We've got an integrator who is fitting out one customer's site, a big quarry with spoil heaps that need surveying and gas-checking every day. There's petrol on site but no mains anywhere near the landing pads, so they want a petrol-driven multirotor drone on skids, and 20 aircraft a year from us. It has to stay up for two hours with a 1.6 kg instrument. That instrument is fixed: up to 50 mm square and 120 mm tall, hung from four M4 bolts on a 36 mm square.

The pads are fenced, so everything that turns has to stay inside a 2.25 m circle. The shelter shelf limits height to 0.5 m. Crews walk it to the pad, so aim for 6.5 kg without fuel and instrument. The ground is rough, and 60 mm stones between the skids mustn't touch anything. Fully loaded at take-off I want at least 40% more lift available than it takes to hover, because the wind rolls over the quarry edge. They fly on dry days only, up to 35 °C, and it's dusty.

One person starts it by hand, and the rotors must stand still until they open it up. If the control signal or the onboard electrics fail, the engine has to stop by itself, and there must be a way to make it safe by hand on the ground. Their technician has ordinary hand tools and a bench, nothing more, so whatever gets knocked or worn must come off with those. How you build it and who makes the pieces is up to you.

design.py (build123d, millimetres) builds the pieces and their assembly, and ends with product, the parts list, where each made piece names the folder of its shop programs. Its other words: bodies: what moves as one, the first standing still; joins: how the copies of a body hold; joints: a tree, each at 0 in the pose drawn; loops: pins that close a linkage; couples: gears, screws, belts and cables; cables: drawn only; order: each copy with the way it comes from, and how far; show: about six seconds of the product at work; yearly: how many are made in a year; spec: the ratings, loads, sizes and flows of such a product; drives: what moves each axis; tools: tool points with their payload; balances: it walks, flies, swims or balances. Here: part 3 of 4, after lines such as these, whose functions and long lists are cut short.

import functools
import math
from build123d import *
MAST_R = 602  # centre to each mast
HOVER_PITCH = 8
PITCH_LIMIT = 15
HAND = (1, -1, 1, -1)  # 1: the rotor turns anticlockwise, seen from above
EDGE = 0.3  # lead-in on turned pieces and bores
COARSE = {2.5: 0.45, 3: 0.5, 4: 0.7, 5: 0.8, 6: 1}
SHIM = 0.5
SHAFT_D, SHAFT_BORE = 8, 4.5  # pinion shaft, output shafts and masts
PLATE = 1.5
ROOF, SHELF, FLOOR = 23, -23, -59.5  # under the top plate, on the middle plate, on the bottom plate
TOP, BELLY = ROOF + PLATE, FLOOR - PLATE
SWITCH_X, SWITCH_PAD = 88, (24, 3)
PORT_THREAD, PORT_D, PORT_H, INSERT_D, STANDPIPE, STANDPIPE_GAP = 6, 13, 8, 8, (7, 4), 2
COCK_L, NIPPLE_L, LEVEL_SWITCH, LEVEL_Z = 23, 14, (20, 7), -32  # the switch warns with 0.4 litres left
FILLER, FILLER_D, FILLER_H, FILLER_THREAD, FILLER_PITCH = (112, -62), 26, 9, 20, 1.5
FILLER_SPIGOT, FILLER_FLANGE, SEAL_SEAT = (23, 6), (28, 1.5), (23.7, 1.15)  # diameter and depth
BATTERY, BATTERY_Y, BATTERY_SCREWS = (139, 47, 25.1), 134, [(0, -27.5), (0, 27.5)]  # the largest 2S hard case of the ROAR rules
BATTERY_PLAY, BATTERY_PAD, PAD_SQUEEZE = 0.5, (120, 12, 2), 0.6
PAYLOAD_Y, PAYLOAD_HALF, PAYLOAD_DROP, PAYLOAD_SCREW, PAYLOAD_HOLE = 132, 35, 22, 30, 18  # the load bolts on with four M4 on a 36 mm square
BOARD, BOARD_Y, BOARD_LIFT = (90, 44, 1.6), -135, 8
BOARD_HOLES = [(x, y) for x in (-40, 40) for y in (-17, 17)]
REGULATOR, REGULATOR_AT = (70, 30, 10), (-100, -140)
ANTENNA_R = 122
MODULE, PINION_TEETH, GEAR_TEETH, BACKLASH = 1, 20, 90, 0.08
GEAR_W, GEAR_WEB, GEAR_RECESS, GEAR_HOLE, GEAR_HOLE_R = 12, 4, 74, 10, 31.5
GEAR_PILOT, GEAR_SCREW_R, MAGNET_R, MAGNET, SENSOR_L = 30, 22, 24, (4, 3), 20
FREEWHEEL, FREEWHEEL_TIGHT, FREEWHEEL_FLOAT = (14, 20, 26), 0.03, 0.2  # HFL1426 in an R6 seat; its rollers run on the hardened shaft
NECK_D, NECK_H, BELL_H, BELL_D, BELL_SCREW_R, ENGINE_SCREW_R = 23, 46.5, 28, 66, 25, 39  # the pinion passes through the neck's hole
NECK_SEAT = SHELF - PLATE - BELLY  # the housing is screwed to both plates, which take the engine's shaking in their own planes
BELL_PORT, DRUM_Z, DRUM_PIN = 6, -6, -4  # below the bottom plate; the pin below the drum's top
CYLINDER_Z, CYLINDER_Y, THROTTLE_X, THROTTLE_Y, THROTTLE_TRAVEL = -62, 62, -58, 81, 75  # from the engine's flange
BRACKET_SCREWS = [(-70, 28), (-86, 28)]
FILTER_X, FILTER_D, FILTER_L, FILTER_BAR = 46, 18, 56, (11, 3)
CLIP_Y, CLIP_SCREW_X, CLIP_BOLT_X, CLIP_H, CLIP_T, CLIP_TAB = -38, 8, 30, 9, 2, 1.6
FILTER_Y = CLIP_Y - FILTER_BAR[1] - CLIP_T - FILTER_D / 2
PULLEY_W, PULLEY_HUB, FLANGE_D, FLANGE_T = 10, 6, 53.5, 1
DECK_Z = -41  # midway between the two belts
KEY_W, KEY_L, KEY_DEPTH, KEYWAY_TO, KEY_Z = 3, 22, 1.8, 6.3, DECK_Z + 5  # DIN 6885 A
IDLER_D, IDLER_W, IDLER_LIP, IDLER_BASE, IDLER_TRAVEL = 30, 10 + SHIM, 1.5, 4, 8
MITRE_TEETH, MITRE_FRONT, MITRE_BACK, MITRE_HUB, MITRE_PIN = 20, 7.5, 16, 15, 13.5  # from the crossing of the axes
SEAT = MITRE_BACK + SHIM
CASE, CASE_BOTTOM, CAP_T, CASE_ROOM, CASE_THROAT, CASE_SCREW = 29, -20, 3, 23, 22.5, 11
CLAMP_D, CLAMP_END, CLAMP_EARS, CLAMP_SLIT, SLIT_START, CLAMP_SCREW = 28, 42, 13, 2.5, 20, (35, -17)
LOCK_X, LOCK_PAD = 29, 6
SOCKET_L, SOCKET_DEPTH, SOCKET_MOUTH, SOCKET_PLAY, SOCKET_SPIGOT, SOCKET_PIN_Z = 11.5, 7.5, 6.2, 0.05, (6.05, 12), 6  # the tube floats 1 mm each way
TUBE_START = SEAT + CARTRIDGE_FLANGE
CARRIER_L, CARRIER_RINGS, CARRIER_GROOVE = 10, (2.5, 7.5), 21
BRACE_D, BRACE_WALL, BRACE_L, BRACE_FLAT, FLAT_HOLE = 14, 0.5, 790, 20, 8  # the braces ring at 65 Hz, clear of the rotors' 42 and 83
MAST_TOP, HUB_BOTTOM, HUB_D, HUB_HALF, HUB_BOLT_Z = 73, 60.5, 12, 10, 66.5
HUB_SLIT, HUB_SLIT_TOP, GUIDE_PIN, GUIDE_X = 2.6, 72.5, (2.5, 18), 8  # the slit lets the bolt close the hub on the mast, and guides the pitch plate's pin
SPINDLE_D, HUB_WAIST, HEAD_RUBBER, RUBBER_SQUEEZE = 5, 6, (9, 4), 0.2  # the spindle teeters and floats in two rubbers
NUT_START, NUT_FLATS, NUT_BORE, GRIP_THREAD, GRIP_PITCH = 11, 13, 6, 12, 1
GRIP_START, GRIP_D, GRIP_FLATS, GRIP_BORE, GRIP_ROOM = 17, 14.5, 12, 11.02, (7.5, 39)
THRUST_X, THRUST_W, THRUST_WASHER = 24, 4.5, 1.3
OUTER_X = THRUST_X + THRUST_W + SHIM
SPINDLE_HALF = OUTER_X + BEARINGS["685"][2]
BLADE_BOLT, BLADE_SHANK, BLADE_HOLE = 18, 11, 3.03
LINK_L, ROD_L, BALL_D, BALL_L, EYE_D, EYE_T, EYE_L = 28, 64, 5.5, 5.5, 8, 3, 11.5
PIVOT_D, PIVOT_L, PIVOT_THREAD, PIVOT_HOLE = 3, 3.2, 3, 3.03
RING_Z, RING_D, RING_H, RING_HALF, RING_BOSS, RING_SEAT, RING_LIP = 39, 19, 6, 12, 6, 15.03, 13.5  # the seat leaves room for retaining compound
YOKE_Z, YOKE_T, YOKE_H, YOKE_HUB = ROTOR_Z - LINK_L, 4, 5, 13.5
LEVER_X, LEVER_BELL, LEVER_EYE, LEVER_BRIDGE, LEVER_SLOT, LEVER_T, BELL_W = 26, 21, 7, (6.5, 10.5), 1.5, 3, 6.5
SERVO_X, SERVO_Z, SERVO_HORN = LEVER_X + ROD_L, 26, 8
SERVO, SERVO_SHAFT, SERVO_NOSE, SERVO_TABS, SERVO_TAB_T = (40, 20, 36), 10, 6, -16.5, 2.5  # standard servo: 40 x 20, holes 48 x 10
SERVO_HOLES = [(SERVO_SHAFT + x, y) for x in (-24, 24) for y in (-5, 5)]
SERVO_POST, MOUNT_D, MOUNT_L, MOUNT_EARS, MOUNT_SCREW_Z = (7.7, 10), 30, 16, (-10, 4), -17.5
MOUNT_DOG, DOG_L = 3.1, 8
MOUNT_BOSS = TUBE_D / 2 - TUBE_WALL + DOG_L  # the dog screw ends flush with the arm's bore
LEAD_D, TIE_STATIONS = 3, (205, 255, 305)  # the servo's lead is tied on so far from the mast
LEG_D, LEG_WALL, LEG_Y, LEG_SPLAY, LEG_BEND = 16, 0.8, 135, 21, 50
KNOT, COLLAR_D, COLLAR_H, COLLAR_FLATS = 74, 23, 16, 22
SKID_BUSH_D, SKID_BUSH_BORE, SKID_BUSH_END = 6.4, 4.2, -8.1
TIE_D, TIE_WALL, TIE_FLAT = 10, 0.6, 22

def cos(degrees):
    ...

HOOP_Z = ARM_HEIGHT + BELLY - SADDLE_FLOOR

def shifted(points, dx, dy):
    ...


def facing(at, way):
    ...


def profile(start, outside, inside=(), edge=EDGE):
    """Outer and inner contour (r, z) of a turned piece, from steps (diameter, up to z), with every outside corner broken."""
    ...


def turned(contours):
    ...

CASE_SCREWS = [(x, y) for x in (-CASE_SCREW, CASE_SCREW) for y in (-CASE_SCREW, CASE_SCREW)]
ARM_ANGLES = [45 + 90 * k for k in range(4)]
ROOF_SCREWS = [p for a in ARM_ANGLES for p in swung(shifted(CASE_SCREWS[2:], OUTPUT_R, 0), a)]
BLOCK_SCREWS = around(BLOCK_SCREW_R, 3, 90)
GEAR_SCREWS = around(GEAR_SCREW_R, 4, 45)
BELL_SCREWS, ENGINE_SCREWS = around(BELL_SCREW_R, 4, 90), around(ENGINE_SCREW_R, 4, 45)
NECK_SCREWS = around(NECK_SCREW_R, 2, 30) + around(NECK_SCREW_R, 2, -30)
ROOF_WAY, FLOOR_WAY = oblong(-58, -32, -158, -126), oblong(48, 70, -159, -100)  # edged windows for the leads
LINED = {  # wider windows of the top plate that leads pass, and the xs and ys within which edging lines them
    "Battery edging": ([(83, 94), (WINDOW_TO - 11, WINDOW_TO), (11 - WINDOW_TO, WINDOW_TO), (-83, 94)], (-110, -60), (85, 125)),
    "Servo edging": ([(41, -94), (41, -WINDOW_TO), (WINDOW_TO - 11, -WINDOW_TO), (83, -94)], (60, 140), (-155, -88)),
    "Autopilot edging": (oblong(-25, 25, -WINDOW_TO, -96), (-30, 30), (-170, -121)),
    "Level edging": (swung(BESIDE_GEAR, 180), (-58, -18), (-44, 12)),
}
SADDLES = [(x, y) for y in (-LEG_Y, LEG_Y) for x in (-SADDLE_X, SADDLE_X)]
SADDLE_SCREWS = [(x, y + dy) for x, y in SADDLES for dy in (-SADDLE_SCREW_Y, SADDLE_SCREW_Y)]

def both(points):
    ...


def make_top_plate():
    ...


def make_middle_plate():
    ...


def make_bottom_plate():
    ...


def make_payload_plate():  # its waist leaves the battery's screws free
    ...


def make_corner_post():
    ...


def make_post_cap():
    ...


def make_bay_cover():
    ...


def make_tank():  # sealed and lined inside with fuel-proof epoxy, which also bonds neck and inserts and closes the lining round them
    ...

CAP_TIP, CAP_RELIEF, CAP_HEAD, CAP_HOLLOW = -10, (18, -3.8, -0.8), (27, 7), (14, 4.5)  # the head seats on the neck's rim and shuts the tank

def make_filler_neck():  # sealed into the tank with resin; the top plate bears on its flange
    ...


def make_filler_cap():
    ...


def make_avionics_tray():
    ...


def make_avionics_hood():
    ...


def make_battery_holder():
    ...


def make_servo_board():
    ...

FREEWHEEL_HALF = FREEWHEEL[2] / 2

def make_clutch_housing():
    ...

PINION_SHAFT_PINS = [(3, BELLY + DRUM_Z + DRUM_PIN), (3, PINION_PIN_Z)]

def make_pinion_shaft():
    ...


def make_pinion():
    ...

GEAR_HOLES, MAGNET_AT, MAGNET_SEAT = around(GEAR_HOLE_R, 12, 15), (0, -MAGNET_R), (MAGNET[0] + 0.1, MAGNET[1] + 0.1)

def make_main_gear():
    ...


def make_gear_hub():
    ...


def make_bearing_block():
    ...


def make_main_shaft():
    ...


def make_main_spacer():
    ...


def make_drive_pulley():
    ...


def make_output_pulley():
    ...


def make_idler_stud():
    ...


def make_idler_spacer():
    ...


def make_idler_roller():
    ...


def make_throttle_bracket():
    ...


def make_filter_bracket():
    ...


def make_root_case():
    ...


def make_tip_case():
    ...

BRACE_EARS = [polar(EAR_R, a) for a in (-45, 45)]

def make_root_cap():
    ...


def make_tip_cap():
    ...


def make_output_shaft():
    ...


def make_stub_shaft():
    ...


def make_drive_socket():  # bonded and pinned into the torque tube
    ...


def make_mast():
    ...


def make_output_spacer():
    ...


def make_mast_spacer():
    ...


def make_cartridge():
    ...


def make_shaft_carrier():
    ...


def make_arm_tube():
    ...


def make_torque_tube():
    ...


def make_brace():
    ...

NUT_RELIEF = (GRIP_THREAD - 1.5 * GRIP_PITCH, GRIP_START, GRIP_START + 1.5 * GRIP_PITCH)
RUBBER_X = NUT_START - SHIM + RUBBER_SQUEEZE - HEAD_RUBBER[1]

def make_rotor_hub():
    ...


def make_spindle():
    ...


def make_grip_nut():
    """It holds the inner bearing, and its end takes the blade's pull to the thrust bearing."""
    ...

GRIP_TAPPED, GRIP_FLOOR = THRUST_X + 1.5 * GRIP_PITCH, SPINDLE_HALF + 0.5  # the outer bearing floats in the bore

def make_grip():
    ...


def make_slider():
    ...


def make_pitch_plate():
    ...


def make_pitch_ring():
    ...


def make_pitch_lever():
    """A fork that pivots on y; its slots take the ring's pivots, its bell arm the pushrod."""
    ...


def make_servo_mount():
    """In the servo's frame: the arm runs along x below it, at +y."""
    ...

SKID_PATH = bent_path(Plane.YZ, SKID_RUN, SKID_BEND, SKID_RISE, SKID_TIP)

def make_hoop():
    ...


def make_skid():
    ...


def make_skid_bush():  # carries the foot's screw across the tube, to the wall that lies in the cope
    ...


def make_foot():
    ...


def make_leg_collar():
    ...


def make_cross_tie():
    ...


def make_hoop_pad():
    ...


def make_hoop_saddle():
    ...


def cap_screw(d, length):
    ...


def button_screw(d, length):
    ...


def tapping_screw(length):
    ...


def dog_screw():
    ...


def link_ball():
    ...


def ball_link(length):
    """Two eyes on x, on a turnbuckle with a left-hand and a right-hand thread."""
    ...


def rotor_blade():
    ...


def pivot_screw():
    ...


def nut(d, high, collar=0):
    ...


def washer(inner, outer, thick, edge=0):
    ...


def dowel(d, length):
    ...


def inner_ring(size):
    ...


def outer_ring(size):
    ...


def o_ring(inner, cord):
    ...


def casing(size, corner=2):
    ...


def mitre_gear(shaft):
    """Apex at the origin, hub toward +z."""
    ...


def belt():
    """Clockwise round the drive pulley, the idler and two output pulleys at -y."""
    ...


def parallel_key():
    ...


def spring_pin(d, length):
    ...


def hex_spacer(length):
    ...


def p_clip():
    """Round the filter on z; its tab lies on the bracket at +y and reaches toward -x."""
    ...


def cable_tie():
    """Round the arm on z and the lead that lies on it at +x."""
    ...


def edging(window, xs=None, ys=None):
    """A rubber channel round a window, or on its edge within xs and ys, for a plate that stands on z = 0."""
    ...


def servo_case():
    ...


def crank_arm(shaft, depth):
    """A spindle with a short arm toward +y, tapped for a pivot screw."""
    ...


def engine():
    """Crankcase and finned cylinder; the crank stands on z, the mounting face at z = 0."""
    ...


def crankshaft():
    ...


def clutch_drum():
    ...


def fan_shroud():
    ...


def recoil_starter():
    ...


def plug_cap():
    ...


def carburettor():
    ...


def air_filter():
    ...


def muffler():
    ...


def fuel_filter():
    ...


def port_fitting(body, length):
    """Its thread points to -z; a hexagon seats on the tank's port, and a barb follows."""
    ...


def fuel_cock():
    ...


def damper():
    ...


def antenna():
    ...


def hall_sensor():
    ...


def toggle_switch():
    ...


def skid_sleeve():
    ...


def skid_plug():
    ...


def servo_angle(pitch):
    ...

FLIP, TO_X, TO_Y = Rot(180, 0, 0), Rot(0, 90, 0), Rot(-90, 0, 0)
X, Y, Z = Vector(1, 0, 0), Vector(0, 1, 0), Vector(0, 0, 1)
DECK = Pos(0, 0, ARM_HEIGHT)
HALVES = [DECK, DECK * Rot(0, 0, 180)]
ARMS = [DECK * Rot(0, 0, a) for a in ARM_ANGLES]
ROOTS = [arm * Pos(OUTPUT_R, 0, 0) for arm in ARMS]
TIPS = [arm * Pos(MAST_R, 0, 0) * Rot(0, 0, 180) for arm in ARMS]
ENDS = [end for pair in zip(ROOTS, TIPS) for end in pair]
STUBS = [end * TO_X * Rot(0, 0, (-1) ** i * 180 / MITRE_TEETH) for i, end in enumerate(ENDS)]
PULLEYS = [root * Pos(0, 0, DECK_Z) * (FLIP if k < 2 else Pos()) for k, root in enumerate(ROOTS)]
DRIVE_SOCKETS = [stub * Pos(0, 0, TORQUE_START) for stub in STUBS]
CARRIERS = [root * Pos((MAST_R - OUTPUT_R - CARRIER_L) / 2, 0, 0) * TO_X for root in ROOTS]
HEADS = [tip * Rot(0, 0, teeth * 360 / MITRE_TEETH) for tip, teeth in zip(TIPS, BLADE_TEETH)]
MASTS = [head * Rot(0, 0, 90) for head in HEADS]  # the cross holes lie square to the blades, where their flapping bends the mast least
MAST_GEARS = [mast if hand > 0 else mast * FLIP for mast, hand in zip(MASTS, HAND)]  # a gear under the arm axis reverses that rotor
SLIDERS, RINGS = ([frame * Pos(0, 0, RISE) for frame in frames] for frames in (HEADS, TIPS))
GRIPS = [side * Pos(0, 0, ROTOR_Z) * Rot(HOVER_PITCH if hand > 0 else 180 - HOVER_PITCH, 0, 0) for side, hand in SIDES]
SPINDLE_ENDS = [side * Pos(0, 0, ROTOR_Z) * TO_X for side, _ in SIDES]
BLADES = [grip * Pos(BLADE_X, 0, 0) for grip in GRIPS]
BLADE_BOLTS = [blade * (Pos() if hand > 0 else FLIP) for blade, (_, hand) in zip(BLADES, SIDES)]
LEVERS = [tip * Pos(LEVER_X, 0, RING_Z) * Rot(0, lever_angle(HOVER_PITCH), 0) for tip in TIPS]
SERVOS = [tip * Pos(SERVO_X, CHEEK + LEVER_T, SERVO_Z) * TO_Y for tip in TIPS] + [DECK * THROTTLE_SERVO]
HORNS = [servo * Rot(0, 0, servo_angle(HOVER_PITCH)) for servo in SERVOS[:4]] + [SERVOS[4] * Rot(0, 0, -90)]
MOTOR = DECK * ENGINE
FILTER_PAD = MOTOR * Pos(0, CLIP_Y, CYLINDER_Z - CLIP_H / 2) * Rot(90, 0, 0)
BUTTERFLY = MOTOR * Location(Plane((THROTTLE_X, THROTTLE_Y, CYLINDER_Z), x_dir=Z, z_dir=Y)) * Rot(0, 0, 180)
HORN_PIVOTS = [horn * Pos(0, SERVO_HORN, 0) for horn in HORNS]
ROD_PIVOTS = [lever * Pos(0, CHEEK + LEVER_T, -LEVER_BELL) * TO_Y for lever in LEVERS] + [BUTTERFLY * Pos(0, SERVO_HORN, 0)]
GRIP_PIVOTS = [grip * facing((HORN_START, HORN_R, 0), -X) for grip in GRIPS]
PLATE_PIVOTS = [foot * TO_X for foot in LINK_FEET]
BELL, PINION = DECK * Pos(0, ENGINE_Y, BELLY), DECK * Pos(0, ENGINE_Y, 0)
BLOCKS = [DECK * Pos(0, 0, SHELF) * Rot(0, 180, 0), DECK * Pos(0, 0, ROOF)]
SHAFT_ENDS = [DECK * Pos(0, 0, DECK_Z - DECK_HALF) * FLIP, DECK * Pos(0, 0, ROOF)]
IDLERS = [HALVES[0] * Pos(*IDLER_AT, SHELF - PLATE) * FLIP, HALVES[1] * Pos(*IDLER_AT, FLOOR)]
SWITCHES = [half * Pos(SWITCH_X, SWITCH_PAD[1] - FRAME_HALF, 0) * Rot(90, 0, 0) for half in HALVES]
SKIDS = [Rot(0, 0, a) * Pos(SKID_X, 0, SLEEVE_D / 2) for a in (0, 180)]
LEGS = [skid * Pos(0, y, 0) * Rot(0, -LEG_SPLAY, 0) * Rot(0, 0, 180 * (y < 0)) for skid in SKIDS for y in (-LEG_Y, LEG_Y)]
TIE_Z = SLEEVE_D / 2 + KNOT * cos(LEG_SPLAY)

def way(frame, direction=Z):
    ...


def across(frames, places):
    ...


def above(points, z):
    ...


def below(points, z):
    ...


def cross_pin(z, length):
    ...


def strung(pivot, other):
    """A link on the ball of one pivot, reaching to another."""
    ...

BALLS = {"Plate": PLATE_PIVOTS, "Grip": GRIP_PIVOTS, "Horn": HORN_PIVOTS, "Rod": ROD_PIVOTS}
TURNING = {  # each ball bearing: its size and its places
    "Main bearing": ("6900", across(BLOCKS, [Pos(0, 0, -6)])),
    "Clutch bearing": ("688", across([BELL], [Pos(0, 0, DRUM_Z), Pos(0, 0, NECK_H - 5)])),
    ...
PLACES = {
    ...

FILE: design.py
    "Sensor nut": [ARMS[0] * Pos(ANTENNA_R, 0, ROOF) * FLIP, DECK * Pos(0, MAGNET_R, ROOF) * FLIP],
    "Switch": SWITCHES, "Switch nut": across(SWITCHES, [Pos(0, 0, SWITCH_PAD[1])]),
    "Battery": [DECK * Pos(0, BATTERY_Y, FLOOR)], "Battery holder": [DECK * Pos(0, BATTERY_Y, FLOOR)],
    "Battery pad": [DECK * Pos(0, BATTERY_Y, FLOOR + BATTERY[2] - PAD_SQUEEZE)],
    "Battery screw": across([DECK], below(shifted(BATTERY_SCREWS, 0, BATTERY_Y), BELLY)),
    "Servo board": [DECK * Pos(0, BOARD_Y, FLOOR + BOARD_LIFT)],
    "Board standoff": across([DECK], above(shifted(BOARD_HOLES, 0, BOARD_Y), FLOOR)),
    "Board screw": across([DECK], below(shifted(BOARD_HOLES, 0, BOARD_Y), BELLY) + above(shifted(BOARD_HOLES, 0, BOARD_Y), FLOOR + BOARD_LIFT + BOARD[2])),
    **{name: [DECK * Pos(0, 0, ROOF)] for name in ("Roof edging", *LINED)}, "Floor edging": [DECK * Pos(0, 0, BELLY), DECK * Pos(0, 0, FLOOR) * Rot(0, 180, 0)],
    "Cable tie": across(TIPS, [Pos(x, 0, 0) * Rot(0, -90, 0) for x in TIE_STATIONS]),
    # engine
    **{name: [MOTOR] for name in ("Engine", "Crankshaft", "Fan shroud", "Recoil starter", "Plug cap", "Carburettor", "Air filter", "Muffler")},
    "Throttle lever": [BUTTERFLY], "Throttle bracket": SERVOS[4:], "Bracket screw": across([DECK], above(BRACKET_SCREWS, FLOOR)),
    "Engine screw": across([MOTOR], above(ENGINE_SCREWS, 4)),
    "Filter bracket": [FILTER_PAD], "Fuel filter": across([MOTOR], above([(-FILTER_X, FILTER_Y), (FILTER_X, FILTER_Y)], CYLINDER_Z)),
    "Filter clip": [MOTOR * Pos(x, FILTER_Y, CYLINDER_Z - CLIP_H / 2) * Rot(0, 180 * (x < 0), 0) for x in (-FILTER_X, FILTER_X)],
    "Clip screw": across([FILTER_PAD], above(both([(CLIP_SCREW_X, 0)]), FILTER_BAR[1])),
    "Clip bolt": across([FILTER_PAD], above(both([(CLIP_BOLT_X, 0)]), FILTER_BAR[1] + CLIP_TAB)), "Clip nut": across([FILTER_PAD], below(both([(CLIP_BOLT_X, 0)]), 0)),
    "Clutch housing": [BELL], "Housing screw": across([BELL], above(BELL_SCREWS, PLATE)), "Neck screw": across([BELL], above(NECK_SCREWS, NECK_SEAT + PLATE)),
    "Clutch drum": [BELL * Pos(0, 0, DRUM_Z)], "Pinion shaft": [PINION], "Pinion": [PINION], "Pinion shim": [BELL * Pos(0, 0, NECK_H)],
    "Pinion pin": [PINION * cross_pin(z, 14) for _, z in PINION_SHAFT_PINS],
    # main shaft and belt decks
    "Main shaft": [DECK], "Main gear": [DECK], "Gear hub": [DECK], "Freewheel": [DECK * Pos(0, 0, -FREEWHEEL_HALF)],
    "Gear screw": across([DECK], above(GEAR_SCREWS, GEAR_WEB / 2)), "Magnet": [DECK * Pos(*MAGNET_AT, -GEAR_WEB / 2)],
    "Main spacer": [DECK * FLIP, DECK],
    "Bearing block": BLOCKS, "Block screw": across(BLOCKS, above(BLOCK_SCREWS, PLATE)),
    "Drive pulley": [DECK * Pos(0, 0, DECK_Z)], "Pulley key": [DECK * Pos(5 - KEY_DEPTH, 0, KEY_Z)],
    "Shaft washer": SHAFT_ENDS, "Shaft screw": across(SHAFT_ENDS, [Pos(0, 0, 1)]),
    "Belt": [half * Pos(0, 0, DECK_Z + side * (PULLEY_HUB + PULLEY_W) / 2) for half, side in zip(HALVES, (1, -1))],
    "Idler stud": IDLERS, "Idler spacer": IDLERS, "Idler shim": across(IDLERS, [Pos(0, 0, IDLER_BASE + 5)]), "Idler roller": across(IDLERS, [Pos(0, 0, IDLER_BASE)]),
    "Idler screw": across(IDLERS, below([(0, 0)], -PLATE)),
    "Output pulley": PULLEYS, "Pulley pin": across(ROOTS, [cross_pin(DECK_Z, 14)]),
    # gearboxes and arms
    "Root case": ROOTS, "Root cap": ROOTS, "Output shaft": ROOTS, "Output gear": ROOTS, "Output spacer": ROOTS,
    "Output shim": across(ROOTS, [Pos(0, 0, MITRE_BACK)]), "Output pin": across(ROOTS, [cross_pin(MITRE_PIN, 14)]),
    "Root screw": across(ROOTS, below(CASE_SCREWS, SHELF - PLATE)), "Roof screw": across([DECK], above(ROOF_SCREWS, TOP)),
    "Cartridge": across(ENDS, [Pos(SEAT, 0, 0) * TO_X]), "Stub shaft": STUBS, "Stub gear": STUBS,
    "Stub shim": across(STUBS, [Pos(0, 0, MITRE_BACK)]), "Stub pin": across(STUBS, [cross_pin(MITRE_PIN, 14)]),
    "Drive socket": DRIVE_SOCKETS, "Drive pin": across(DRIVE_SOCKETS, [cross_pin(SOCKET_PIN_Z, 8)]),
    "Clamp screw": across(ENDS, [facing((CLAMP_SCREW[0], CLAMP_EARS / 2, CLAMP_SCREW[1]), Y)]), "Lock screw": across(ENDS, [facing((LOCK_X, CASE / 2, 0), Y)]),
    "Arm tube": across(ROOTS, [Pos(TUBE_START, 0, 0) * TO_X]), "Torque tube": DRIVE_SOCKETS[::2],
    "Shaft carrier": CARRIERS, "Carrier ring": across(CARRIERS, [Pos(0, 0, z) for z in CARRIER_RINGS]),
    "Tip case": TIPS, "Tip cap": TIPS, "Cap screw": across(TIPS, below(CASE_SCREWS, CASE_BOTTOM - CAP_T)),
    "Mast": MASTS, "Mast gear": MAST_GEARS, "Mast spacer": MAST_GEARS,
    "Mast shim": across(MAST_GEARS, [Pos(0, 0, MITRE_BACK)]), "Mast pin": across(MAST_GEARS, [cross_pin(MITRE_PIN, 14)]),
    "Brace": [DECK * Rot(0, 0, a - 45) * Pos(0, MAST_R * cos(45), CASE_BOTTOM + BRACE_D / 2) for a in ARM_ANGLES],
    "Brace screw": across(TIPS, above(BRACE_EARS, CASE_BOTTOM + 2 * BRACE_WALL)), "Brace nut": across(TIPS, below(BRACE_EARS, CASE_BOTTOM - CAP_T)),
    # rotor heads
    "Rotor hub": HEADS, "Spindle": SPINDLE_ENDS[::2], "Head rubber": across(SPINDLE_ENDS, [Pos(0, 0, RUBBER_X)]),
    "Hub bolt": across(HEADS, [facing((0, HUB_D / 2, HUB_BOLT_Z), Y)]), "Hub nut": across(HEADS, [facing((0, -HUB_D / 2, HUB_BOLT_Z), -Y)]),
    "Grip": GRIPS, "Grip nut": across(GRIPS, [TO_X]),
    "Thrust race": across(SPINDLE_ENDS, [Pos(0, 0, THRUST_X)]), "Thrust washer": across(SPINDLE_ENDS, [Pos(0, 0, THRUST_X + THRUST_W - THRUST_WASHER)]),
    "Grip shim": across(SPINDLE_ENDS, [Pos(0, 0, NUT_START - SHIM), Pos(0, 0, OUTER_X - SHIM)]), "Spindle washer": across(SPINDLE_ENDS, [Pos(0, 0, SPINDLE_HALF)]),
    "Spindle screw": across(SPINDLE_ENDS, [Pos(0, 0, SPINDLE_HALF + SHIM)]),
    "Blade": BLADES, "Blade bolt": across(BLADE_BOLTS, [Pos(0, 0, GRIP_FLATS / 2)]), "Blade nut": across(BLADE_BOLTS, [FLIP * Pos(0, 0, GRIP_FLATS / 2)]),
    "Slider": SLIDERS, "Pitch plate": SLIDERS, "Guide pin": across(SLIDERS, [Pos(GUIDE_X, 0, YOKE_Z - YOKE_H / 2)]), "Pitch ring": RINGS, "Pitch lever": LEVERS,
    "Pitch link": [strung(a, b) for a, b in zip(PLATE_PIVOTS, GRIP_PIVOTS)], "Pushrod": [strung(a, b) for a, b in zip(HORN_PIVOTS, ROD_PIVOTS)],
    **{f"{name} ball": pivots for name, pivots in BALLS.items()}, **{f"{name} pivot": across(pivots, [Pos(0, 0, BALL_L)]) for name, pivots in BALLS.items()},
    "Ring pivot": across(RINGS, [facing((0, side * RING_HALF, RING_Z), Y * side) for side in (-1, 1)]),
    "Lever pivot": across(TIPS, [facing((LEVER_X, side * RING_HALF, RING_Z), Y * side) for side in (-1, 1)]),
    "Servo": SERVOS, "Servo horn": HORNS, "Servo screw": across(SERVOS, above(SERVO_HOLES, SERVO_TABS + SERVO_TAB_T)), "Servo mount": SERVOS[:4],
    "Mount screw": across(TIPS, [facing((SERVO_X + SERVO_SHAFT, MOUNT_EARS[1], MOUNT_SCREW_Z), Y)]),
    "Dog screw": across(TIPS, [facing((SERVO_X + SERVO_SHAFT, MOUNT_BOSS, 0), Y)]),
    # landing gear
    "Hoop": [Pos(0, y, HOOP_Z) for y in (-LEG_Y, LEG_Y)], "Hoop pad": above(SADDLES, HOOP_Z), "Hoop saddle": below(SADDLES, HOOP_Z), "Saddle screw": across([DECK], above(SADDLE_SCREWS, FLOOR)),

    "Skid": SKIDS, "Skid sleeve": SKIDS, "Skid plug": across(SKIDS, [facing(SKID_PATH @ end, (SKID_PATH % end) * (2 * end - 1)) for end in (0, 1)]),
    "Foot": LEGS, "Skid bush": LEGS, "Foot screw": across(LEGS, below([(0, 0)], SKID_BUSH_END)), "Leg collar": across(LEGS, [Pos(0, 0, KNOT)]),
    "Cross tie": [Rot(0, 0, a) * Pos(0, LEG_Y + (COLLAR_FLATS + TIE_D) / 2, TIE_Z) * TO_Y for a in (180, 0)],
    "Leg bolt": across(LEGS, [facing((0, COLLAR_FLATS / 2 + 2 * TIE_WALL, KNOT), Y)]), "Leg nut": across(LEGS, [facing((0, -COLLAR_FLATS / 2, KNOT), -Y)]),
}


def copies(name, piece):
    return [place * piece for place in PLACES[name]]


SCREWS = {  # standard, thread, length; all that go into metal without a locknut, the pivots too, are set with thread locker
    "Pillar screw": ("ISO7380", 3, 8), "Post screw": ("ISO7380", 3, 8), "Arm clamp screw": ("ISO4762", 3, 30), "Board screw": ("ISO7380", 3, 5),
    "Engine screw": ("ISO4762", 5, 12), "Clip screw": ("ISO4762", 3, 10), "Housing screw": ("ISO7380", 4, 8), "Gear screw": ("ISO7380", 3, 8),
    "Block screw": ("ISO7380", 3, 6), "Shaft screw": ("ISO7380", 4, 8), "Idler screw": ("ISO7380", 4, 10), "Root screw": ("ISO7380", 3, 10),
    "Roof screw": ("ISO7380", 3, 8), "Clamp screw": ("ISO4762", 3, 12), "Lock screw": ("ISO7380", 3, 8), "Cap screw": ("ISO7380", 3, 8),
    "Brace screw": ("ISO7380", 4, 10), "Spindle screw": ("ISO4762", 3, 8), "Neck screw": ("ISO4762", 3, 6), "Payload screw": ("ISO7380", 3, 8),
    "Plate pivot": ("ISO4762", 2.5, 10), "Grip pivot": ("ISO4762", 2.5, 10), "Horn pivot": ("ISO4762", 2.5, 8), "Rod pivot": ("ISO4762", 2.5, 8),
    "Saddle screw": ("ISO7380", 3, 20), "Foot screw": ("ISO7380", 4, 25), "Leg bolt": ("ISO4762", 4, 30), "Clip bolt": ("ISO7380", 4, 12), "Mount screw": ("TAPPING", 2.9, 13),
    **{f"{name} screw": ("TAPPING", 2.9, 9.5) for name in ("Cover", "Tank", "Hood", "Battery", "Bracket", "Servo")},
}


def fastener(name):
    standard, d, length = SCREWS[name]
    return {"ISO4762": cap_screw, "ISO7380": button_screw}[standard](d, length) if standard != "TAPPING" else tapping_screw(length)


if __name__ == "__main__":
    assembly = Compound(children=[
        *copies("Bottom plate", make_bottom_plate()),  # Bottom plate
        *copies("Middle plate", make_middle_plate()),  # Middle plate
        *copies("Top plate", make_top_plate()),  # Top plate
        *copies("Payload plate", make_payload_plate()),  # Payload plate
        *copies("Corner post", make_corner_post()),  # Corner post
        *copies("Post cap", make_post_cap()),  # Post cap
        *copies("Bay cover", make_bay_cover()),  # Bay cover
        *copies("Tank", make_tank()),  # Tank
        *copies("Filler neck", make_filler_neck()),  # Filler neck
        *copies("Filler cap", make_filler_cap()),  # Filler cap
        *copies("Avionics tray", make_avionics_tray()),  # Avionics tray
        *copies("Avionics hood", make_avionics_hood()),  # Avionics hood
        *copies("Battery holder", make_battery_holder()),  # Battery holder
        *copies("Servo board", make_servo_board()),  # Servo board
        *copies("Throttle bracket", make_throttle_bracket()),  # Throttle bracket
        *copies("Filter bracket", make_filter_bracket()),  # Filter bracket
        *copies("Clutch housing", make_clutch_housing()),  # Clutch housing
        *copies("Pinion shaft", make_pinion_shaft()),  # Pinion shaft
        *copies("Pinion", make_pinion()),  # Pinion
        *copies("Main shaft", make_main_shaft()),  # Main shaft
        *copies("Main gear", make_main_gear()),  # Main gear
        *copies("Gear hub", make_gear_hub()),  # Gear hub
        *copies("Main spacer", make_main_spacer()),  # Main spacer
        *copies("Bearing block", make_bearing_block()),  # Bearing block
        *copies("Drive pulley", make_drive_pulley()),  # Drive pulley
        *copies("Idler stud", make_idler_stud()),  # Idler stud
        *copies("Idler spacer", make_idler_spacer()),  # Idler spacer
        *copies("Idler roller", make_idler_roller()),  # Idler roller
        *copies("Output pulley", make_output_pulley()),  # Output pulley
        *copies("Root case", make_root_case()),  # Root case
        *copies("Root cap", make_root_cap()),  # Root cap
        *copies("Output shaft", make_output_shaft()),  # Output shaft
        *copies("Output spacer", make_output_spacer()),  # Output spacer
        *copies("Cartridge", make_cartridge()),  # Cartridge
        *copies("Stub shaft", make_stub_shaft()),  # Stub shaft
        *copies("Arm tube", make_arm_tube()),  # Arm tube
        *copies("Torque tube", make_torque_tube()),  # Torque tube
        *copies("Drive socket", make_drive_socket()),  # Drive socket
        *copies("Shaft carrier", make_shaft_carrier()),  # Shaft carrier
        *copies("Tip case", make_tip_case()),  # Tip case
        *copies("Tip cap", make_tip_cap()),  # Tip cap
        *copies("Mast", make_mast()),  # Mast
        *copies("Mast spacer", make_mast_spacer()),  # Mast spacer
        *copies("Brace", make_brace()),  # Brace
        *copies("Rotor hub", make_rotor_hub()),  # Rotor hub
        *copies("Spindle", make_spindle()),  # Spindle
        *copies("Grip", make_grip()),  # Grip
        *copies("Grip nut", make_grip_nut()),  # Grip nut
        *copies("Slider", make_slider()),  # Slider
        *copies("Pitch plate", make_pitch_plate()),  # Pitch plate
        *copies("Pitch ring", make_pitch_ring()),  # Pitch ring
        *copies("Pitch lever", make_pitch_lever()),  # Pitch lever
        *copies("Servo mount", make_servo_mount()),  # Servo mount
        *copies("Hoop", make_hoop()),  # Hoop
        *copies("Hoop pad", make_hoop_pad()),  # Hoop pad
        *copies("Hoop saddle", make_hoop_saddle()),  # Hoop saddle
        *copies("Skid", make_skid()),  # Skid
        *copies("Skid bush", make_skid_bush()),  # Skid bush
        *copies("Foot", make_foot()),  # Foot
        *copies("Leg collar", make_leg_collar()),  # Leg collar
        *copies("Cross tie", make_cross_tie()),  # Cross tie
        *copies("Engine", engine()),  # Engine
        *copies("Crankshaft", crankshaft()),  # Crankshaft
        *copies("Clutch drum", clutch_drum()),  # Clutch drum
        *copies("Fan shroud", fan_shroud()),  # Fan shroud
        *copies("Recoil starter", recoil_starter()),  # Recoil starter
        *copies("Plug cap", plug_cap()),  # Plug cap
        *copies("Carburettor", carburettor()),  # Carburettor
        *copies("Air filter", air_filter()),  # Air filter
        *copies("Muffler", muffler()),  # Muffler
        *copies("Fuel filter", fuel_filter()),  # Fuel filter
        *copies("Port insert", washer(PORT_THREAD, INSERT_D, PORT_H, 0.15)),  # Port insert
        *copies("Fuel cock", fuel_cock()),  # Fuel cock
        *copies("Vent valve", port_fitting(14, COCK_L)),  # Vent valve
        *copies("Hose nipple", port_fitting(4, NIPPLE_L)),  # Hose nipple
        *copies("Level switch", turned(profile(0, [LEVEL_SWITCH]))),  # Level switch
        *copies("Belt", belt()),  # Belt
        *copies("Freewheel", washer(*FREEWHEEL, EDGE)),  # Freewheel
        *copies("Blade", rotor_blade()),  # Blade
        *copies("Pitch link", ball_link(LINK_L)),  # Pitch link
        *copies("Pushrod", ball_link(ROD_L)),  # Pushrod
        *copies("Plate ball", link_ball()),  # Plate ball
        *copies("Grip ball", link_ball()),  # Grip ball
        *copies("Horn ball", link_ball()),  # Horn ball
        *copies("Rod ball", link_ball()),  # Rod ball
        *copies("Head rubber", washer(SPINDLE_D, *HEAD_RUBBER, EDGE)),  # Head rubber
        *copies("Guide pin", dowel(*GUIDE_PIN)),  # Guide pin
        *copies("Cable tie", cable_tie()),  # Cable tie
        *copies("Damper", damper()),  # Damper
        *copies("Antenna", antenna()),  # Antenna
        *copies("Hall sensor", hall_sensor()),  # Hall sensor
        *copies("Skid sleeve", skid_sleeve()),  # Skid sleeve
        *copies("Skid plug", skid_plug()),  # Skid plug
        *copies("Throttle lever", crank_arm(5, THROTTLE_Y - CYLINDER_Y + 10)),  # Throttle lever
        *copies("Servo", servo_case()),  # Servo
        *copies("Servo horn", crank_arm(6, 13)),  # Servo horn
        *copies("Switch", toggle_switch()),  # Switch
        *copies("Autopilot", casing((54, 44, 16))),  # Autopilot
        *copies("Receiver", casing((47, 26, 14))),  # Receiver
        *copies("Regulator", casing(REGULATOR)),  # Regulator
        *copies("Battery", casing(BATTERY, 4)),  # Battery
        *copies("Battery pad", casing(BATTERY_PAD)),  # Battery pad
        *copies("Output gear", mitre_gear(SHAFT_D)),  # Output gear
        *copies("Stub gear", mitre_gear(6)),  # Stub gear
        *copies("Mast gear", mitre_gear(SHAFT_D)),  # Mast gear
        *copies("Magnet", dowel(*MAGNET)),  # Magnet
        *copies("Pulley key", parallel_key()),  # Pulley key
        *copies("Pillar", hex_spacer(SHELF - PLATE - FLOOR)),  # Pillar
        *copies("Payload post", hex_spacer(PAYLOAD_DROP)),  # Payload post
        *copies("Filter clip", p_clip()),  # Filter clip
        *copies("Roof edging", edging(ROOF_WAY)),  # Roof edging
        *copies("Battery edging", edging(*LINED["Battery edging"])),  # Battery edging
        *copies("Servo edging", edging(*LINED["Servo edging"])),  # Servo edging
        *copies("Autopilot edging", edging(*LINED["Autopilot edging"])),  # Autopilot edging
        *copies("Level edging", edging(*LINED["Level edging"])),  # Level edging
        *copies("Floor edging", edging(FLOOR_WAY)),  # Floor edging
        *copies("Filler seal", o_ring(20, 1.5)),  # Filler seal
        *copies("Carrier ring", o_ring(21, 1.5)),  # Carrier ring
        *copies("Thrust race", washer(5.2, 11, THRUST_W - THRUST_WASHER, 0.15)),  # Thrust race
        *copies("Thrust washer", washer(5, 10.8, THRUST_WASHER, 0.15)),  # Thrust washer
        *copies("Main bearing inner", inner_ring("6900")),  # Main bearing inner
        *copies("Main bearing outer", outer_ring("6900")),  # Main bearing outer
        *copies("Clutch bearing inner", inner_ring("688")),  # Clutch bearing inner
        *copies("Clutch bearing outer", outer_ring("688")),  # Clutch bearing outer
        *copies("Idler bearing inner", inner_ring("688")),  # Idler bearing inner
        *copies("Idler bearing outer", outer_ring("688")),  # Idler bearing outer
        *copies("Output bearing inner", inner_ring("688")),  # Output bearing inner
        *copies("Output bearing outer", outer_ring("688")),  # Output bearing outer
        *copies("Pulley bearing inner", inner_ring("698")),  # Pulley bearing inner
        *copies("Pulley bearing outer", outer_ring("698")),  # Pulley bearing outer
        *copies("Stub bearing inner", inner_ring("686")),  # Stub bearing inner
        *copies("Stub bearing outer", outer_ring("686")),  # Stub bearing outer
        *copies("Steady bearing inner", inner_ring("688")),  # Steady bearing inner
        *copies("Steady bearing outer", outer_ring("688")),  # Steady bearing outer
        *copies("Mast bearing inner", inner_ring("688")),  # Mast bearing inner
        *copies("Mast bearing outer", outer_ring("688")),  # Mast bearing outer
        *copies("Slider bearing inner", inner_ring("6700")),  # Slider bearing inner
        *copies("Slider bearing outer", outer_ring("6700")),  # Slider bearing outer
        *copies("Grip bearing inner", inner_ring("685")),  # Grip bearing inner
        *copies("Grip bearing outer", outer_ring("685")),  # Grip bearing outer
        *copies("Pinion shim", washer(8, 10, SHIM)),  # Pinion shim
        *copies("Output shim", washer(8, 10, SHIM)),  # Output shim
        *copies("Idler shim", washer(8, 10, SHIM)),  # Idler shim
        *copies("Stub shim", washer(6, 8, SHIM)),  # Stub shim
        *copies("Mast shim", washer(8, 10, SHIM)),  # Mast shim
        *copies("Grip shim", washer(5, 7, SHIM)),  # Grip shim
        *copies("Spindle washer", washer(3.2, 7, SHIM)),  # Spindle washer
        *copies("Shaft washer", washer(4.3, 12, 1)),  # Shaft washer
        *copies("Board standoff", hex_spacer(BOARD_LIFT)),  # Board standoff
        *copies("Pinion pin", spring_pin(3, 14)),  # Pinion pin
        *copies("Pulley pin", spring_pin(3, 14)),  # Pulley pin
        *copies("Output pin", spring_pin(2, 14)),  # Output pin
        *copies("Stub pin", spring_pin(2, 14)),  # Stub pin
        *copies("Mast pin", spring_pin(2, 14)),  # Mast pin
        *copies("Drive pin", spring_pin(2, 8)),  # Drive pin
        *copies("Plate pivot", fastener("Plate pivot")),  # Plate pivot
        *copies("Grip pivot", fastener("Grip pivot")),  # Grip pivot
        *copies("Horn pivot", fastener("Horn pivot")),  # Horn pivot
        *copies("Rod pivot", fastener("Rod pivot")),  # Rod pivot
        *copies("Ring pivot", pivot_screw()),  # Ring pivot
        *copies("Lever pivot", pivot_screw()),  # Lever pivot
        *copies("Pillar screw", fastener("Pillar screw")),  # Pillar screw
        *copies("Post screw", fastener("Post screw")),  # Post screw
        *copies("Arm clamp screw", fastener("Arm clamp screw")),  # Arm clamp screw
        *copies("Cover screw", fastener("Cover screw")),  # Cover screw
        *copies("Tank screw", fastener("Tank screw")),  # Tank screw
        *copies("Hood screw", fastener("Hood screw")),  # Hood screw
        *copies("Battery screw", fastener("Battery screw")),  # Battery screw
        *copies("Board screw", fastener("Board screw")),  # Board screw
        *copies("Bracket screw", fastener("Bracket screw")),  # Bracket screw
        *copies("Engine screw", fastener("Engine screw")),  # Engine screw
        *copies("Clip screw", fastener("Clip screw")),  # Clip screw
        *copies("Clip bolt", fastener("Clip bolt")),  # Clip bolt
        *copies("Housing screw", fastener("Housing screw")),  # Housing screw
        *copies("Neck screw", fastener("Neck screw")),  # Neck screw
        *copies("Payload screw", fastener("Payload screw")),  # Payload screw
        *copies("Gear screw", fastener("Gear screw")),  # Gear screw
        *copies("Block screw", fastener("Block screw")),  # Block screw
        *copies("Shaft screw", fastener("Shaft screw")),  # Shaft screw
        *copies("Idler screw", fastener("Idler screw")),  # Idler screw
        *copies("Root screw", fastener("Root screw")),  # Root screw
        *copies("Roof screw", fastener("Roof screw")),  # Roof screw
        *copies("Clamp screw", fastener("Clamp screw")),  # Clamp screw
        *copies("Lock screw", fastener("Lock screw")),  # Lock screw
        *copies("Cap screw", fastener("Cap screw")),  # Cap screw
        *copies("Brace screw", fastener("Brace screw")),  # Brace screw
        *copies("Hub bolt", cap_screw(3, BLADE_BOLT)),  # Hub bolt
        *copies("Spindle screw", fastener("Spindle screw")),  # Spindle screw
        *copies("Blade bolt", cap_screw(3, BLADE_BOLT)),  # Blade bolt
        *copies("Servo screw", fastener("Servo screw")),  # Servo screw
        *copies("Mount screw", fastener("Mount screw")),  # Mount screw
        *copies("Dog screw", dog_screw()),  # Dog screw
        *copies("Saddle screw", fastener("Saddle screw")),  # Saddle screw
        *copies("Foot screw", fastener("Foot screw")),  # Foot screw
        *copies("Leg bolt", fastener("Leg bolt")),  # Leg bolt
        *copies("Sensor nut", nut(5, 2.5)),  # Sensor nut
        *copies("Switch nut", nut(6, 3.2)),  # Switch nut
        *copies("Brace nut", nut(4, 3.2, 1.8)),  # Brace nut
        *copies("Leg nut", nut(4, 3.2, 1.8)),  # Leg nut
        *copies("Clip nut", nut(4, 3.2, 1.8)),  # Clip nut
        *copies("Hub nut", nut(3, 2.4, 1.6)),  # Hub nut
        *copies("Blade nut", nut(3, 2.4, 1.6)),  # Blade nut
    ])


# ================================================================ the product
def of(name, k=None, parts=4):
    """All copies of a piece, or the k-th of so many equal shares of them."""
    names = [f"{name}-{i + 1}" for i in range(len(PLACES[name]))]
    share = len(names) // parts
    return names if k is None else names[k * share:(k + 1) * share]


def one(name, i=0):
    return f"{name}-{i + 1}"


def each(names, k=None, parts=4):
    return [copy for name in names.split(", ") for copy in of(name, k, parts)]


def place(copy):
    name, _, number = copy.rpartition("-")
    return PLACES[name][int(number) - 1]


def numbers(vector):
    return [round(v, 5) for v in vector]


def made(names, material, finish):
    return {name: {"folder": name.lower().replace(" ", "_"), "material": material, "finish": finish} for name in names.split(", ")}


def bought(names, title, **more):
    return {name: {"bought": title, **more} for name in names.split(", ")}


def thread(d, start, end, male=False, pitch=None):
    return {"male": male, "d": d, "pitch": pitch or COARSE[d], "from": list(start), "to": list(end)}


ALLOY, HARD_ALLOY, STEEL = "aluminium 6061-T6", "aluminium 7075-T6", "alloy steel 42CrMo4"
BLACK, BRIGHT = "#1c1c1e anodised", "aluminium"
MOTOR_NAME = "26 cc two-stroke petrol engine, 1.8 kW at 11250 rpm, with centrifugal clutch, magneto, fan, carburettor and muffler"
SERVO_NAME = "standard digital servo 40 x 20, 6 V, 1 N m, 0.1 s per 60 degrees, with horn"
LINK_NAME = "turnbuckle link M2 with two ball ends, balls 5.5 for M2.5, set to {} mm, adjustable by 2 mm"
MITRE_NAME = "steel mitre gear, carburised to 60 HRC, module 1, 20 teeth, bore {}, pin-drilled"
FITTING_THREAD = [thread(PORT_THREAD, (0, 0, 0), (0, 0, -PORT_THREAD), True)]
SPRING_PIN = "heavy-duty coiled spring pin ISO 8748"
ARM_THREAD = [thread(2.5, (0, SERVO_HORN, 0), (0, SERVO_HORN, -LEVER_T))]
PIECES = {
    **made("Bottom plate, Middle plate, Top plate, Payload plate", HARD_ALLOY, BLACK),
    **made("Corner post, Post cap, Clutch housing, Root case, Root cap, Tip case, Tip cap, Arm tube, Hoop pad, Hoop saddle", ALLOY, BLACK),
    **made("Filler neck, Bearing block, Idler stud, Idler spacer, Idler roller, Hoop", ALLOY, BRIGHT), **made("Drive pulley, Output pulley", ALLOY, "#55565a anodised"),
    **made("Output spacer, Cartridge, Shaft carrier, Mast spacer, Filter bracket, Skid, Skid bush, Foot", ALLOY, BRIGHT),
    **made("Gear hub, Torque tube, Pitch plate, Pitch ring", HARD_ALLOY, BRIGHT), **made("Rotor hub, Grip, Grip nut, Pitch lever", HARD_ALLOY, BLACK),
    **made("Brace, Cross tie", "aluminium 6061-T4", BRIGHT),
    **made("Pinion shaft, Output shaft, Stub shaft, Drive socket, Mast, Spindle", STEEL, "steel"), **made("Pinion", STEEL, "blackened steel"),
    **made("Main shaft", "case-hardening steel 16MnCr5", "steel"),
    **made("Bay cover, Tank, Avionics tray, Battery holder, Throttle bracket, Servo mount, Leg collar", "PA12", "black plastic"),
    **made("Avionics hood", "PA12", "white plastic"), **made("Servo board", "FR4", "green plastic"),
    **made("Filler cap, Main gear", "acetal (POM)", "white plastic"), **made("Main spacer", "brass C360", "brass"), **made("Slider", "phosphor bronze", "bronze"),
    **bought("Engine", MOTOR_NAME, finish="#77787a paint", material="aluminium A380", grams=990, threads=[
        *(thread(5, (*at, 0), (*at, -10)) for at in ENGINE_SCREWS),
        *(thread(3, (x, CLIP_Y, CYLINDER_Z - CLIP_H / 2), (x, CLIP_Y + 8, CYLINDER_Z - CLIP_H / 2)) for x in (-CLIP_SCREW_X, CLIP_SCREW_X))]),
    **bought("Crankshaft", MOTOR_NAME, finish="steel", grams=240), **bought("Fan shroud", MOTOR_NAME, finish="black plastic", grams=90),
    **bought("Recoil starter", MOTOR_NAME, finish="dark grey plastic", grams=120), **bought("Plug cap", MOTOR_NAME, finish="black rubber", grams=35),
    **bought("Carburettor", MOTOR_NAME, finish="aluminium", grams=85), **bought("Air filter", MOTOR_NAME, finish="dark grey plastic", grams=25),
    **bought("Muffler", MOTOR_NAME, finish="copper", grams=150), **bought("Throttle lever", MOTOR_NAME, finish="brass", grams=5, threads=ARM_THREAD),
    **bought("Clutch drum", MOTOR_NAME, finish="blackened steel", grams=60),
    **bought("Fuel filter", "in-line petrol filter 18 x 56", finish="white plastic", material="PA6", grams=9),
    **bought("Port insert", "knurled brass insert M6, 8 x 8", finish="brass", material="brass C360", threads=[thread(PORT_THREAD, (0, 0, 0), (0, 0, PORT_H))]),
    **bought("Fuel cock", "petrol cock M6 with bonded FKM seal and hose barb", finish="aluminium", grams=8, threads=FITTING_THREAD),
    **bought("Vent valve", "two-way tank vent valve M6 with FKM seals, opens at 10 mbar inward and 50 mbar outward", finish="aluminium", grams=5, threads=FITTING_THREAD),
    **bought("Hose nipple", "hose nipple M6 with bonded FKM seal", finish="brass", material="brass C360", threads=FITTING_THREAD),
    **bought("Level switch", "stick-on ultrasonic level switch for plastic tanks, 5 V 0.1 W", finish="black plastic", grams=6),
    **bought("Blade", "carbon rotor blade 350 mm, symmetric, nose-weighted to 27% of its chord, in pairs matched to 0.1 g", finish="white paint", grams=30),
    **bought("Pitch link", LINK_NAME.format(LINK_L), finish="black plastic", grams=0.9), **bought("Plate ball, Grip ball", LINK_NAME.format(LINK_L), finish="steel"),
    **bought("Pushrod", LINK_NAME.format(ROD_L), finish="black plastic", grams=1.8), **bought("Horn ball, Rod ball", LINK_NAME.format(ROD_L), finish="steel"),
    **bought("Head rubber", "rotor head damper 5 x 9 x 4, 90 Shore A", finish="black rubber", material="rubber NBR"),
    **bought("Blade bolt, Hub bolt", "shanked socket bolt M3 x 18, plain for 11, class 12.9", finish="blackened steel", material=STEEL,
             threads=[thread(3, (0, 0, -BLADE_SHANK), (0, 0, -BLADE_BOLT), True)]),
    **bought("Dog screw", "thread-forming screw for plastics 3 x 8, flat end", finish="steel", threads=[thread(3, (0, 0, 0), (0, 0, -DOG_L), True, -1.34)]),
    **bought("Servo", SERVO_NAME, finish="#b9bcc0 paint", grams=50), **bought("Servo horn", SERVO_NAME, finish="aluminium", grams=4, threads=ARM_THREAD),
    **bought("Belt", "high-power toothed belt HTD 475-5M-9, aramid cord, 1.6 kW on 32 teeth at 2500 rpm", finish="black rubber", material="rubber CR", grams=16),
    **bought("Output gear, Mast gear", MITRE_NAME.format(SHAFT_D), finish="steel", material="case-hardening steel 16MnCr5"),
    **bought("Stub gear", MITRE_NAME.format(6), finish="steel", material="case-hardening steel 16MnCr5"),
    **bought("Freewheel", "drawn-cup roller clutch with bearings HFL1426, 14 x 20 x 26, 17.3 N m", finish="steel", grams=20),
    **bought("Thrust race, Thrust washer", "thrust ball bearing F5-11M, 5 x 11 x 4.5", finish="steel"),
    **{f"{name} {side}": {"bought": f"BEARING {size}"} for name, (size, _) in TURNING.items() for side in ("inner", "outer")},
    **bought("Slider bearing inner, Slider bearing outer", "thin-section ball bearing 6700-ZZ, 10 x 15 x 4", finish="steel"),
    **bought("Autopilot", "autopilot with gyros, accelerometers, barometer and governor, 5 V 2 W", finish="dark grey plastic", grams=38),
    **bought("Receiver", "2.4 GHz radio receiver, 5 V 0.5 W", finish="black plastic", grams=14),
    **bought("Regulator", "dual step-down regulator, 7.4 V in, 6 V 10 A and 5 V 3 A out, with 12 A input fuse and pack-voltage output", finish="aluminium", grams=36),
    **bought("Battery", "2S lithium battery pack 7.4 V 5 Ah in a hard case with sockets, protection board and thermistor", finish="blue plastic", grams=250),
    **bought("Battery pad", "self-adhesive foam strip 12 x 2, 120 long", finish="black rubber", material="foam"),
    **bought("Antenna", "helical satellite antenna with receiver and compass, 5 V 0.3 W", finish="white plastic", grams=18, threads=[thread(5, (0, 0, 0), (0, 0, -6), True)]),
    **bought("Hall sensor", "Hall speed sensor M5, 5 V", finish="steel", grams=4, threads=[thread(5, (0, 0, 0), (0, 0, -SENSOR_L), True)]),
    **bought("Switch", "miniature locking toggle switch, two poles of 5 A in parallel, M6 bush", finish="chrome", grams=5, threads=[thread(6, (0, 0, 0), (0, 0, 8), True, 0.75)]),
    **bought("Damper", "snap-in silicone damping ball 12 x 8", finish="black rubber", material="silicone"),
    **bought("Skid sleeve", "foam rubber sleeve 26 outside, stretch fit for 16 mm tube", finish="black rubber", material="foam", grams=20),
    **bought("Skid plug", "ribbed end plug for 16 mm tube", finish="black plastic", material="HDPE"),
    **bought("Filter clip", "rubber-lined P-clip 18 x 9, for M4", finish="black rubber", grams=4),
    **bought("Cable tie", "cable tie 2.5 x 140", finish="black plastic", material="PA6"),
    **bought(", ".join(("Roof edging, Floor edging", *LINED)), "rubber grommet strip for 1.5 mm sheet", finish="black rubber", material="rubber EPDM"),
    **bought("Board standoff", "aluminium hex spacer M3 x 8", finish="aluminium", material=ALLOY, threads=[thread(3, (0, 0, 0), (0, 0, BOARD_LIFT))]),
    **bought("Pillar", "aluminium hex spacer M3 x 35", finish="aluminium", material=ALLOY, threads=[thread(3, (0, 0, 0), (0, 0, 8)), thread(3, (0, 0, 35), (0, 0, 27))]),
    **bought("Payload post", "aluminium hex spacer M3 x 22", finish="aluminium", material=ALLOY,
             threads=[thread(3, (0, 0, 0), (0, 0, 8)), thread(3, (0, 0, PAYLOAD_DROP), (0, 0, PAYLOAD_DROP - 8))]),
    **bought("Ring pivot, Lever pivot", "shoulder screw 3 x 3.2, M2.5, hex socket", finish="steel",
             threads=[thread(2.5, (0, 0, 0), (0, 0, -PIVOT_THREAD), True)]),
    **bought("Pinion shim, Output shim, Idler shim, Mast shim", "shim washer 8 x 10 x 0.5", finish="steel"), **bought("Stub shim", "shim washer 6 x 8 x 0.5", finish="steel"),
    **bought("Grip shim", "shim washer 5 x 7 x 0.5", finish="steel"), **bought("Spindle washer", "hardened washer 3.2 x 7 x 0.5, 300 HV", finish="steel"),
    **bought("Shaft washer", "large washer ISO 7093 M4", finish="steel"),
    **bought("Pulley key", f"parallel key DIN 6885 A 3 x 3 x {KEY_L}", finish="steel"), **bought("Guide pin", "ISO2338 2.5x18"),
    **bought("Filler seal", "ORING 20x1.5", material="rubber NBR"), **bought("Carrier ring", "ORING 21x1.5", material="rubber NBR"),
    **bought("Magnet", "MAGNET 4x3"), **bought("Pinion pin, Pulley pin", f"{SPRING_PIN} 3 x 14", finish="steel"),
    **bought("Output pin, Stub pin, Mast pin", f"{SPRING_PIN} 2 x 14", finish="steel"), **bought("Drive pin", f"{SPRING_PIN} 2 x 8", finish="steel"),
    **bought("Sensor nut", "ISO4035 M5"), **bought("Switch nut", "ISO4035 M6x0.75"), **bought("Brace nut, Leg nut, Clip nut", "ISO10511 M4"),
    **bought("Hub nut, Blade nut", "ISO10511 M3"),
    **{name: {"bought": f"{standard} {'M' * (standard != 'TAPPING')}{d}x{length}"} for name, (standard, d, length) in SCREWS.items()},
}
PIECES["Tank"]["inside"] = "black epoxy tank-lining paint"
PIECES["Filler neck"]["threads"] = [thread(FILLER_THREAD, (0, 0, FILLER_H - SEAL_SEAT[1]), (0, 0, -FILLER_SPIGOT[1]), False, FILLER_PITCH)]
PIECES["Filler cap"]["threads"] = [thread(FILLER_THREAD, (0, 0, CAP_TIP), (0, 0, CAP_RELIEF[1]), True, FILLER_PITCH)]
PIECES["Grip"]["threads"] = [thread(GRIP_THREAD, (GRIP_START, 0, 0), (GRIP_TAPPED, 0, 0), False, GRIP_PITCH)]
PIECES["Grip nut"]["threads"] = [thread(GRIP_THREAD, (0, 0, THRUST_X), (0, 0, NUT_RELIEF[2]), True, GRIP_PITCH)]

BODIES = {
    "frame": ["Bottom plate-1"],
    "pinion": each("Crankshaft, Clutch drum, Pinion shaft, Pinion, Pinion shim, Pinion pin, Clutch bearing inner"),
    "main": each("Main shaft, Main gear, Gear hub, Freewheel, Gear screw, Magnet, Main spacer, Drive pulley, Pulley key, Shaft washer, Shaft screw, Main bearing inner"),
    **{f"idler {i + 1}": each("Idler roller, Idler bearing outer", i, 2) for i in range(2)},
    "throttle horn": each("Servo horn, Horn ball, Horn pivot", 4, 5), "throttle rod": of("Pushrod", 4, 5), "butterfly": ["Throttle lever-1", *each("Rod ball, Rod pivot", 4, 5)],
}


def hinge(name, on, moves, frame, axis=Z, **more):
    return {"name": name, "type": "hinge", "on": on, "moves": moves, "at": numbers(frame.position), "axis": numbers(way(frame, axis)), **more}


def loop(first, second, frame, **more):
    return {"between": [first, second], "at": numbers(frame.position), "axis": numbers(way(frame)), **more}


def joined(kind, first, second):
    """Pairs of copies; the shorter list's copies each take an equal share of the longer's."""
    count = max(len(first), len(second))
    return [[first[i * len(first) // count], second[i * len(second) // count], kind] for i in range(count)]


MID_BALL = Pos(0, 0, BALL_L / 2)
JOINTS = [
    hinge("main shaft", "frame", "main", DECK, -Z), hinge("crankshaft", "frame", "pinion", PINION),
    *(hinge(f"idler {i + 1}", "frame", f"idler {i + 1}", IDLERS[i]) for i in range(2)),
    hinge("throttle", "frame", "throttle horn", HORNS[4], range=[-THROTTLE_TRAVEL / 2, THROTTLE_TRAVEL / 2]),
    hinge("throttle rod", "throttle horn", "throttle rod", HORN_PIVOTS[4] * MID_BALL), hinge("butterfly", "frame", "butterfly", BUTTERFLY),
]
LOOPS = [loop("throttle rod", "butterfly", ROD_PIVOTS[4] * MID_BALL, type="ball")]
COUPLES = [
    {"follows": "crankshaft", "drive": "main shaft", "ratio": GEAR_TEETH / PINION_TEETH, "between": ["Pinion-1", "Main gear-1"]},
]
DRIVES = [
    {"joint": "main shaft", "by": ["Engine-1", "Crankshaft-1"], "rated": 6.2, "peak": 6.7, "speed": 15000},
    {"joint": "throttle", "by": each("Servo, Servo horn", 4, 5), "rated": 0.5, "peak": 1, "speed": 600},
]
PITCH_RANGE = [round(servo_angle(limit) - servo_angle(HOVER_PITCH), 1) for limit in (-PITCH_LIMIT, PITCH_LIMIT)]
for k in range(4):
    n = k + 1
    BODIES |= {
        f"output {n}": each("Output shaft, Output gear, Output spacer, Output shim, Output pin, Output pulley, Pulley pin, Output bearing inner, Pulley bearing inner", k),
        f"arm shaft {n}": each("Stub shaft, Stub gear, Stub shim, Stub pin, Drive socket, Drive pin, Torque tube, Stub bearing inner, Steady bearing inner", k),
        f"rotor {n}": each("Mast, Mast gear, Mast spacer, Mast shim, Mast pin, Mast bearing inner, Rotor hub, Head rubber, Spindle, Hub bolt, Hub nut, "
                           "Grip bearing inner, Thrust washer, Grip shim, Spindle washer, Spindle screw", k),
        f"slider {n}": each("Slider, Pitch plate, Guide pin, Plate ball, Plate pivot, Slider bearing inner", k),
        f"ring {n}": each("Pitch ring, Ring pivot, Slider bearing outer", k),
        f"lever {n}": [one("Pitch lever", k), *each("Rod ball, Rod pivot", k, 5)], f"rod {n}": [one("Pushrod", k)], f"horn {n}": each("Servo horn, Horn ball, Horn pivot", k, 5),
    }
    JOINTS += [
        hinge(f"output shaft {n}", "frame", f"output {n}", ROOTS[k], -Z), hinge(f"arm shaft {n}", "frame", f"arm shaft {n}", ROOTS[k] * Pos(SEAT, 0, 0), X),
        hinge(f"rotor {n}", "frame", f"rotor {n}", TIPS[k], Z * HAND[k]),
        {**hinge(f"slider {n}", f"rotor {n}", f"slider {n}", SLIDERS[k] * Pos(0, 0, RING_Z)), "type": "slide"},
        hinge(f"pitch ring {n}", f"slider {n}", f"ring {n}", RINGS[k] * Pos(0, 0, RING_Z)),
        hinge(f"pitch {n}", "frame", f"horn {n}", HORNS[k], range=PITCH_RANGE),
        hinge(f"pushrod {n}", f"horn {n}", f"rod {n}", HORN_PIVOTS[k] * MID_BALL), hinge(f"lever {n}", "frame", f"lever {n}", LEVERS[k], Y),
    ]
    LOOPS += [loop(f"rod {n}", f"lever {n}", ROD_PIVOTS[k] * MID_BALL, type="ball"),
              loop(f"lever {n}", f"ring {n}", PLACES["Ring pivot"][2 * k] * Pos(0, 0, PIVOT_L / 2), type="slot", along=numbers(way(LEVERS[k], X)))]
    for j, blade in ((2 * k, f"{n}a"), (2 * k + 1, f"{n}b")):
        BODIES |= {f"blade {blade}": each("Grip, Grip nut, Blade, Blade bolt, Blade nut, Grip ball, Grip pivot, Grip bearing outer, Thrust race", j, 8), f"link {blade}": [one("Pitch link", j)]}
        JOINTS += [hinge(f"blade {blade}", f"rotor {n}", f"blade {blade}", GRIPS[j] * Pos(THRUST_X, 0, 0), X), hinge(f"link {blade}", f"slider {n}", f"link {blade}", PLATE_PIVOTS[j] * MID_BALL)]
        LOOPS.append(loop(f"link {blade}", f"blade {blade}", GRIP_PIVOTS[j] * MID_BALL, type="ball"))
    COUPLES += [
        {"follows": f"output shaft {n}", "drive": "main shaft", "between": [one("Output pulley", k), "Drive pulley-1"], "belt": one("Belt", k < 2)},
        {"follows": f"arm shaft {n}", "drive": f"output shaft {n}", "ratio": 1, "between": [one("Stub gear", 2 * k), one("Output gear", k)]},
        {"follows": f"rotor {n}", "drive": f"arm shaft {n}", "ratio": 1, "between": [one("Mast gear", k), one("Stub gear", 2 * k + 1)]},
    ]
    DRIVES.append({"joint": f"pitch {n}", "by": each("Servo, Servo horn", k, 5), "rated": 0.5, "peak": 1, "speed": 600})
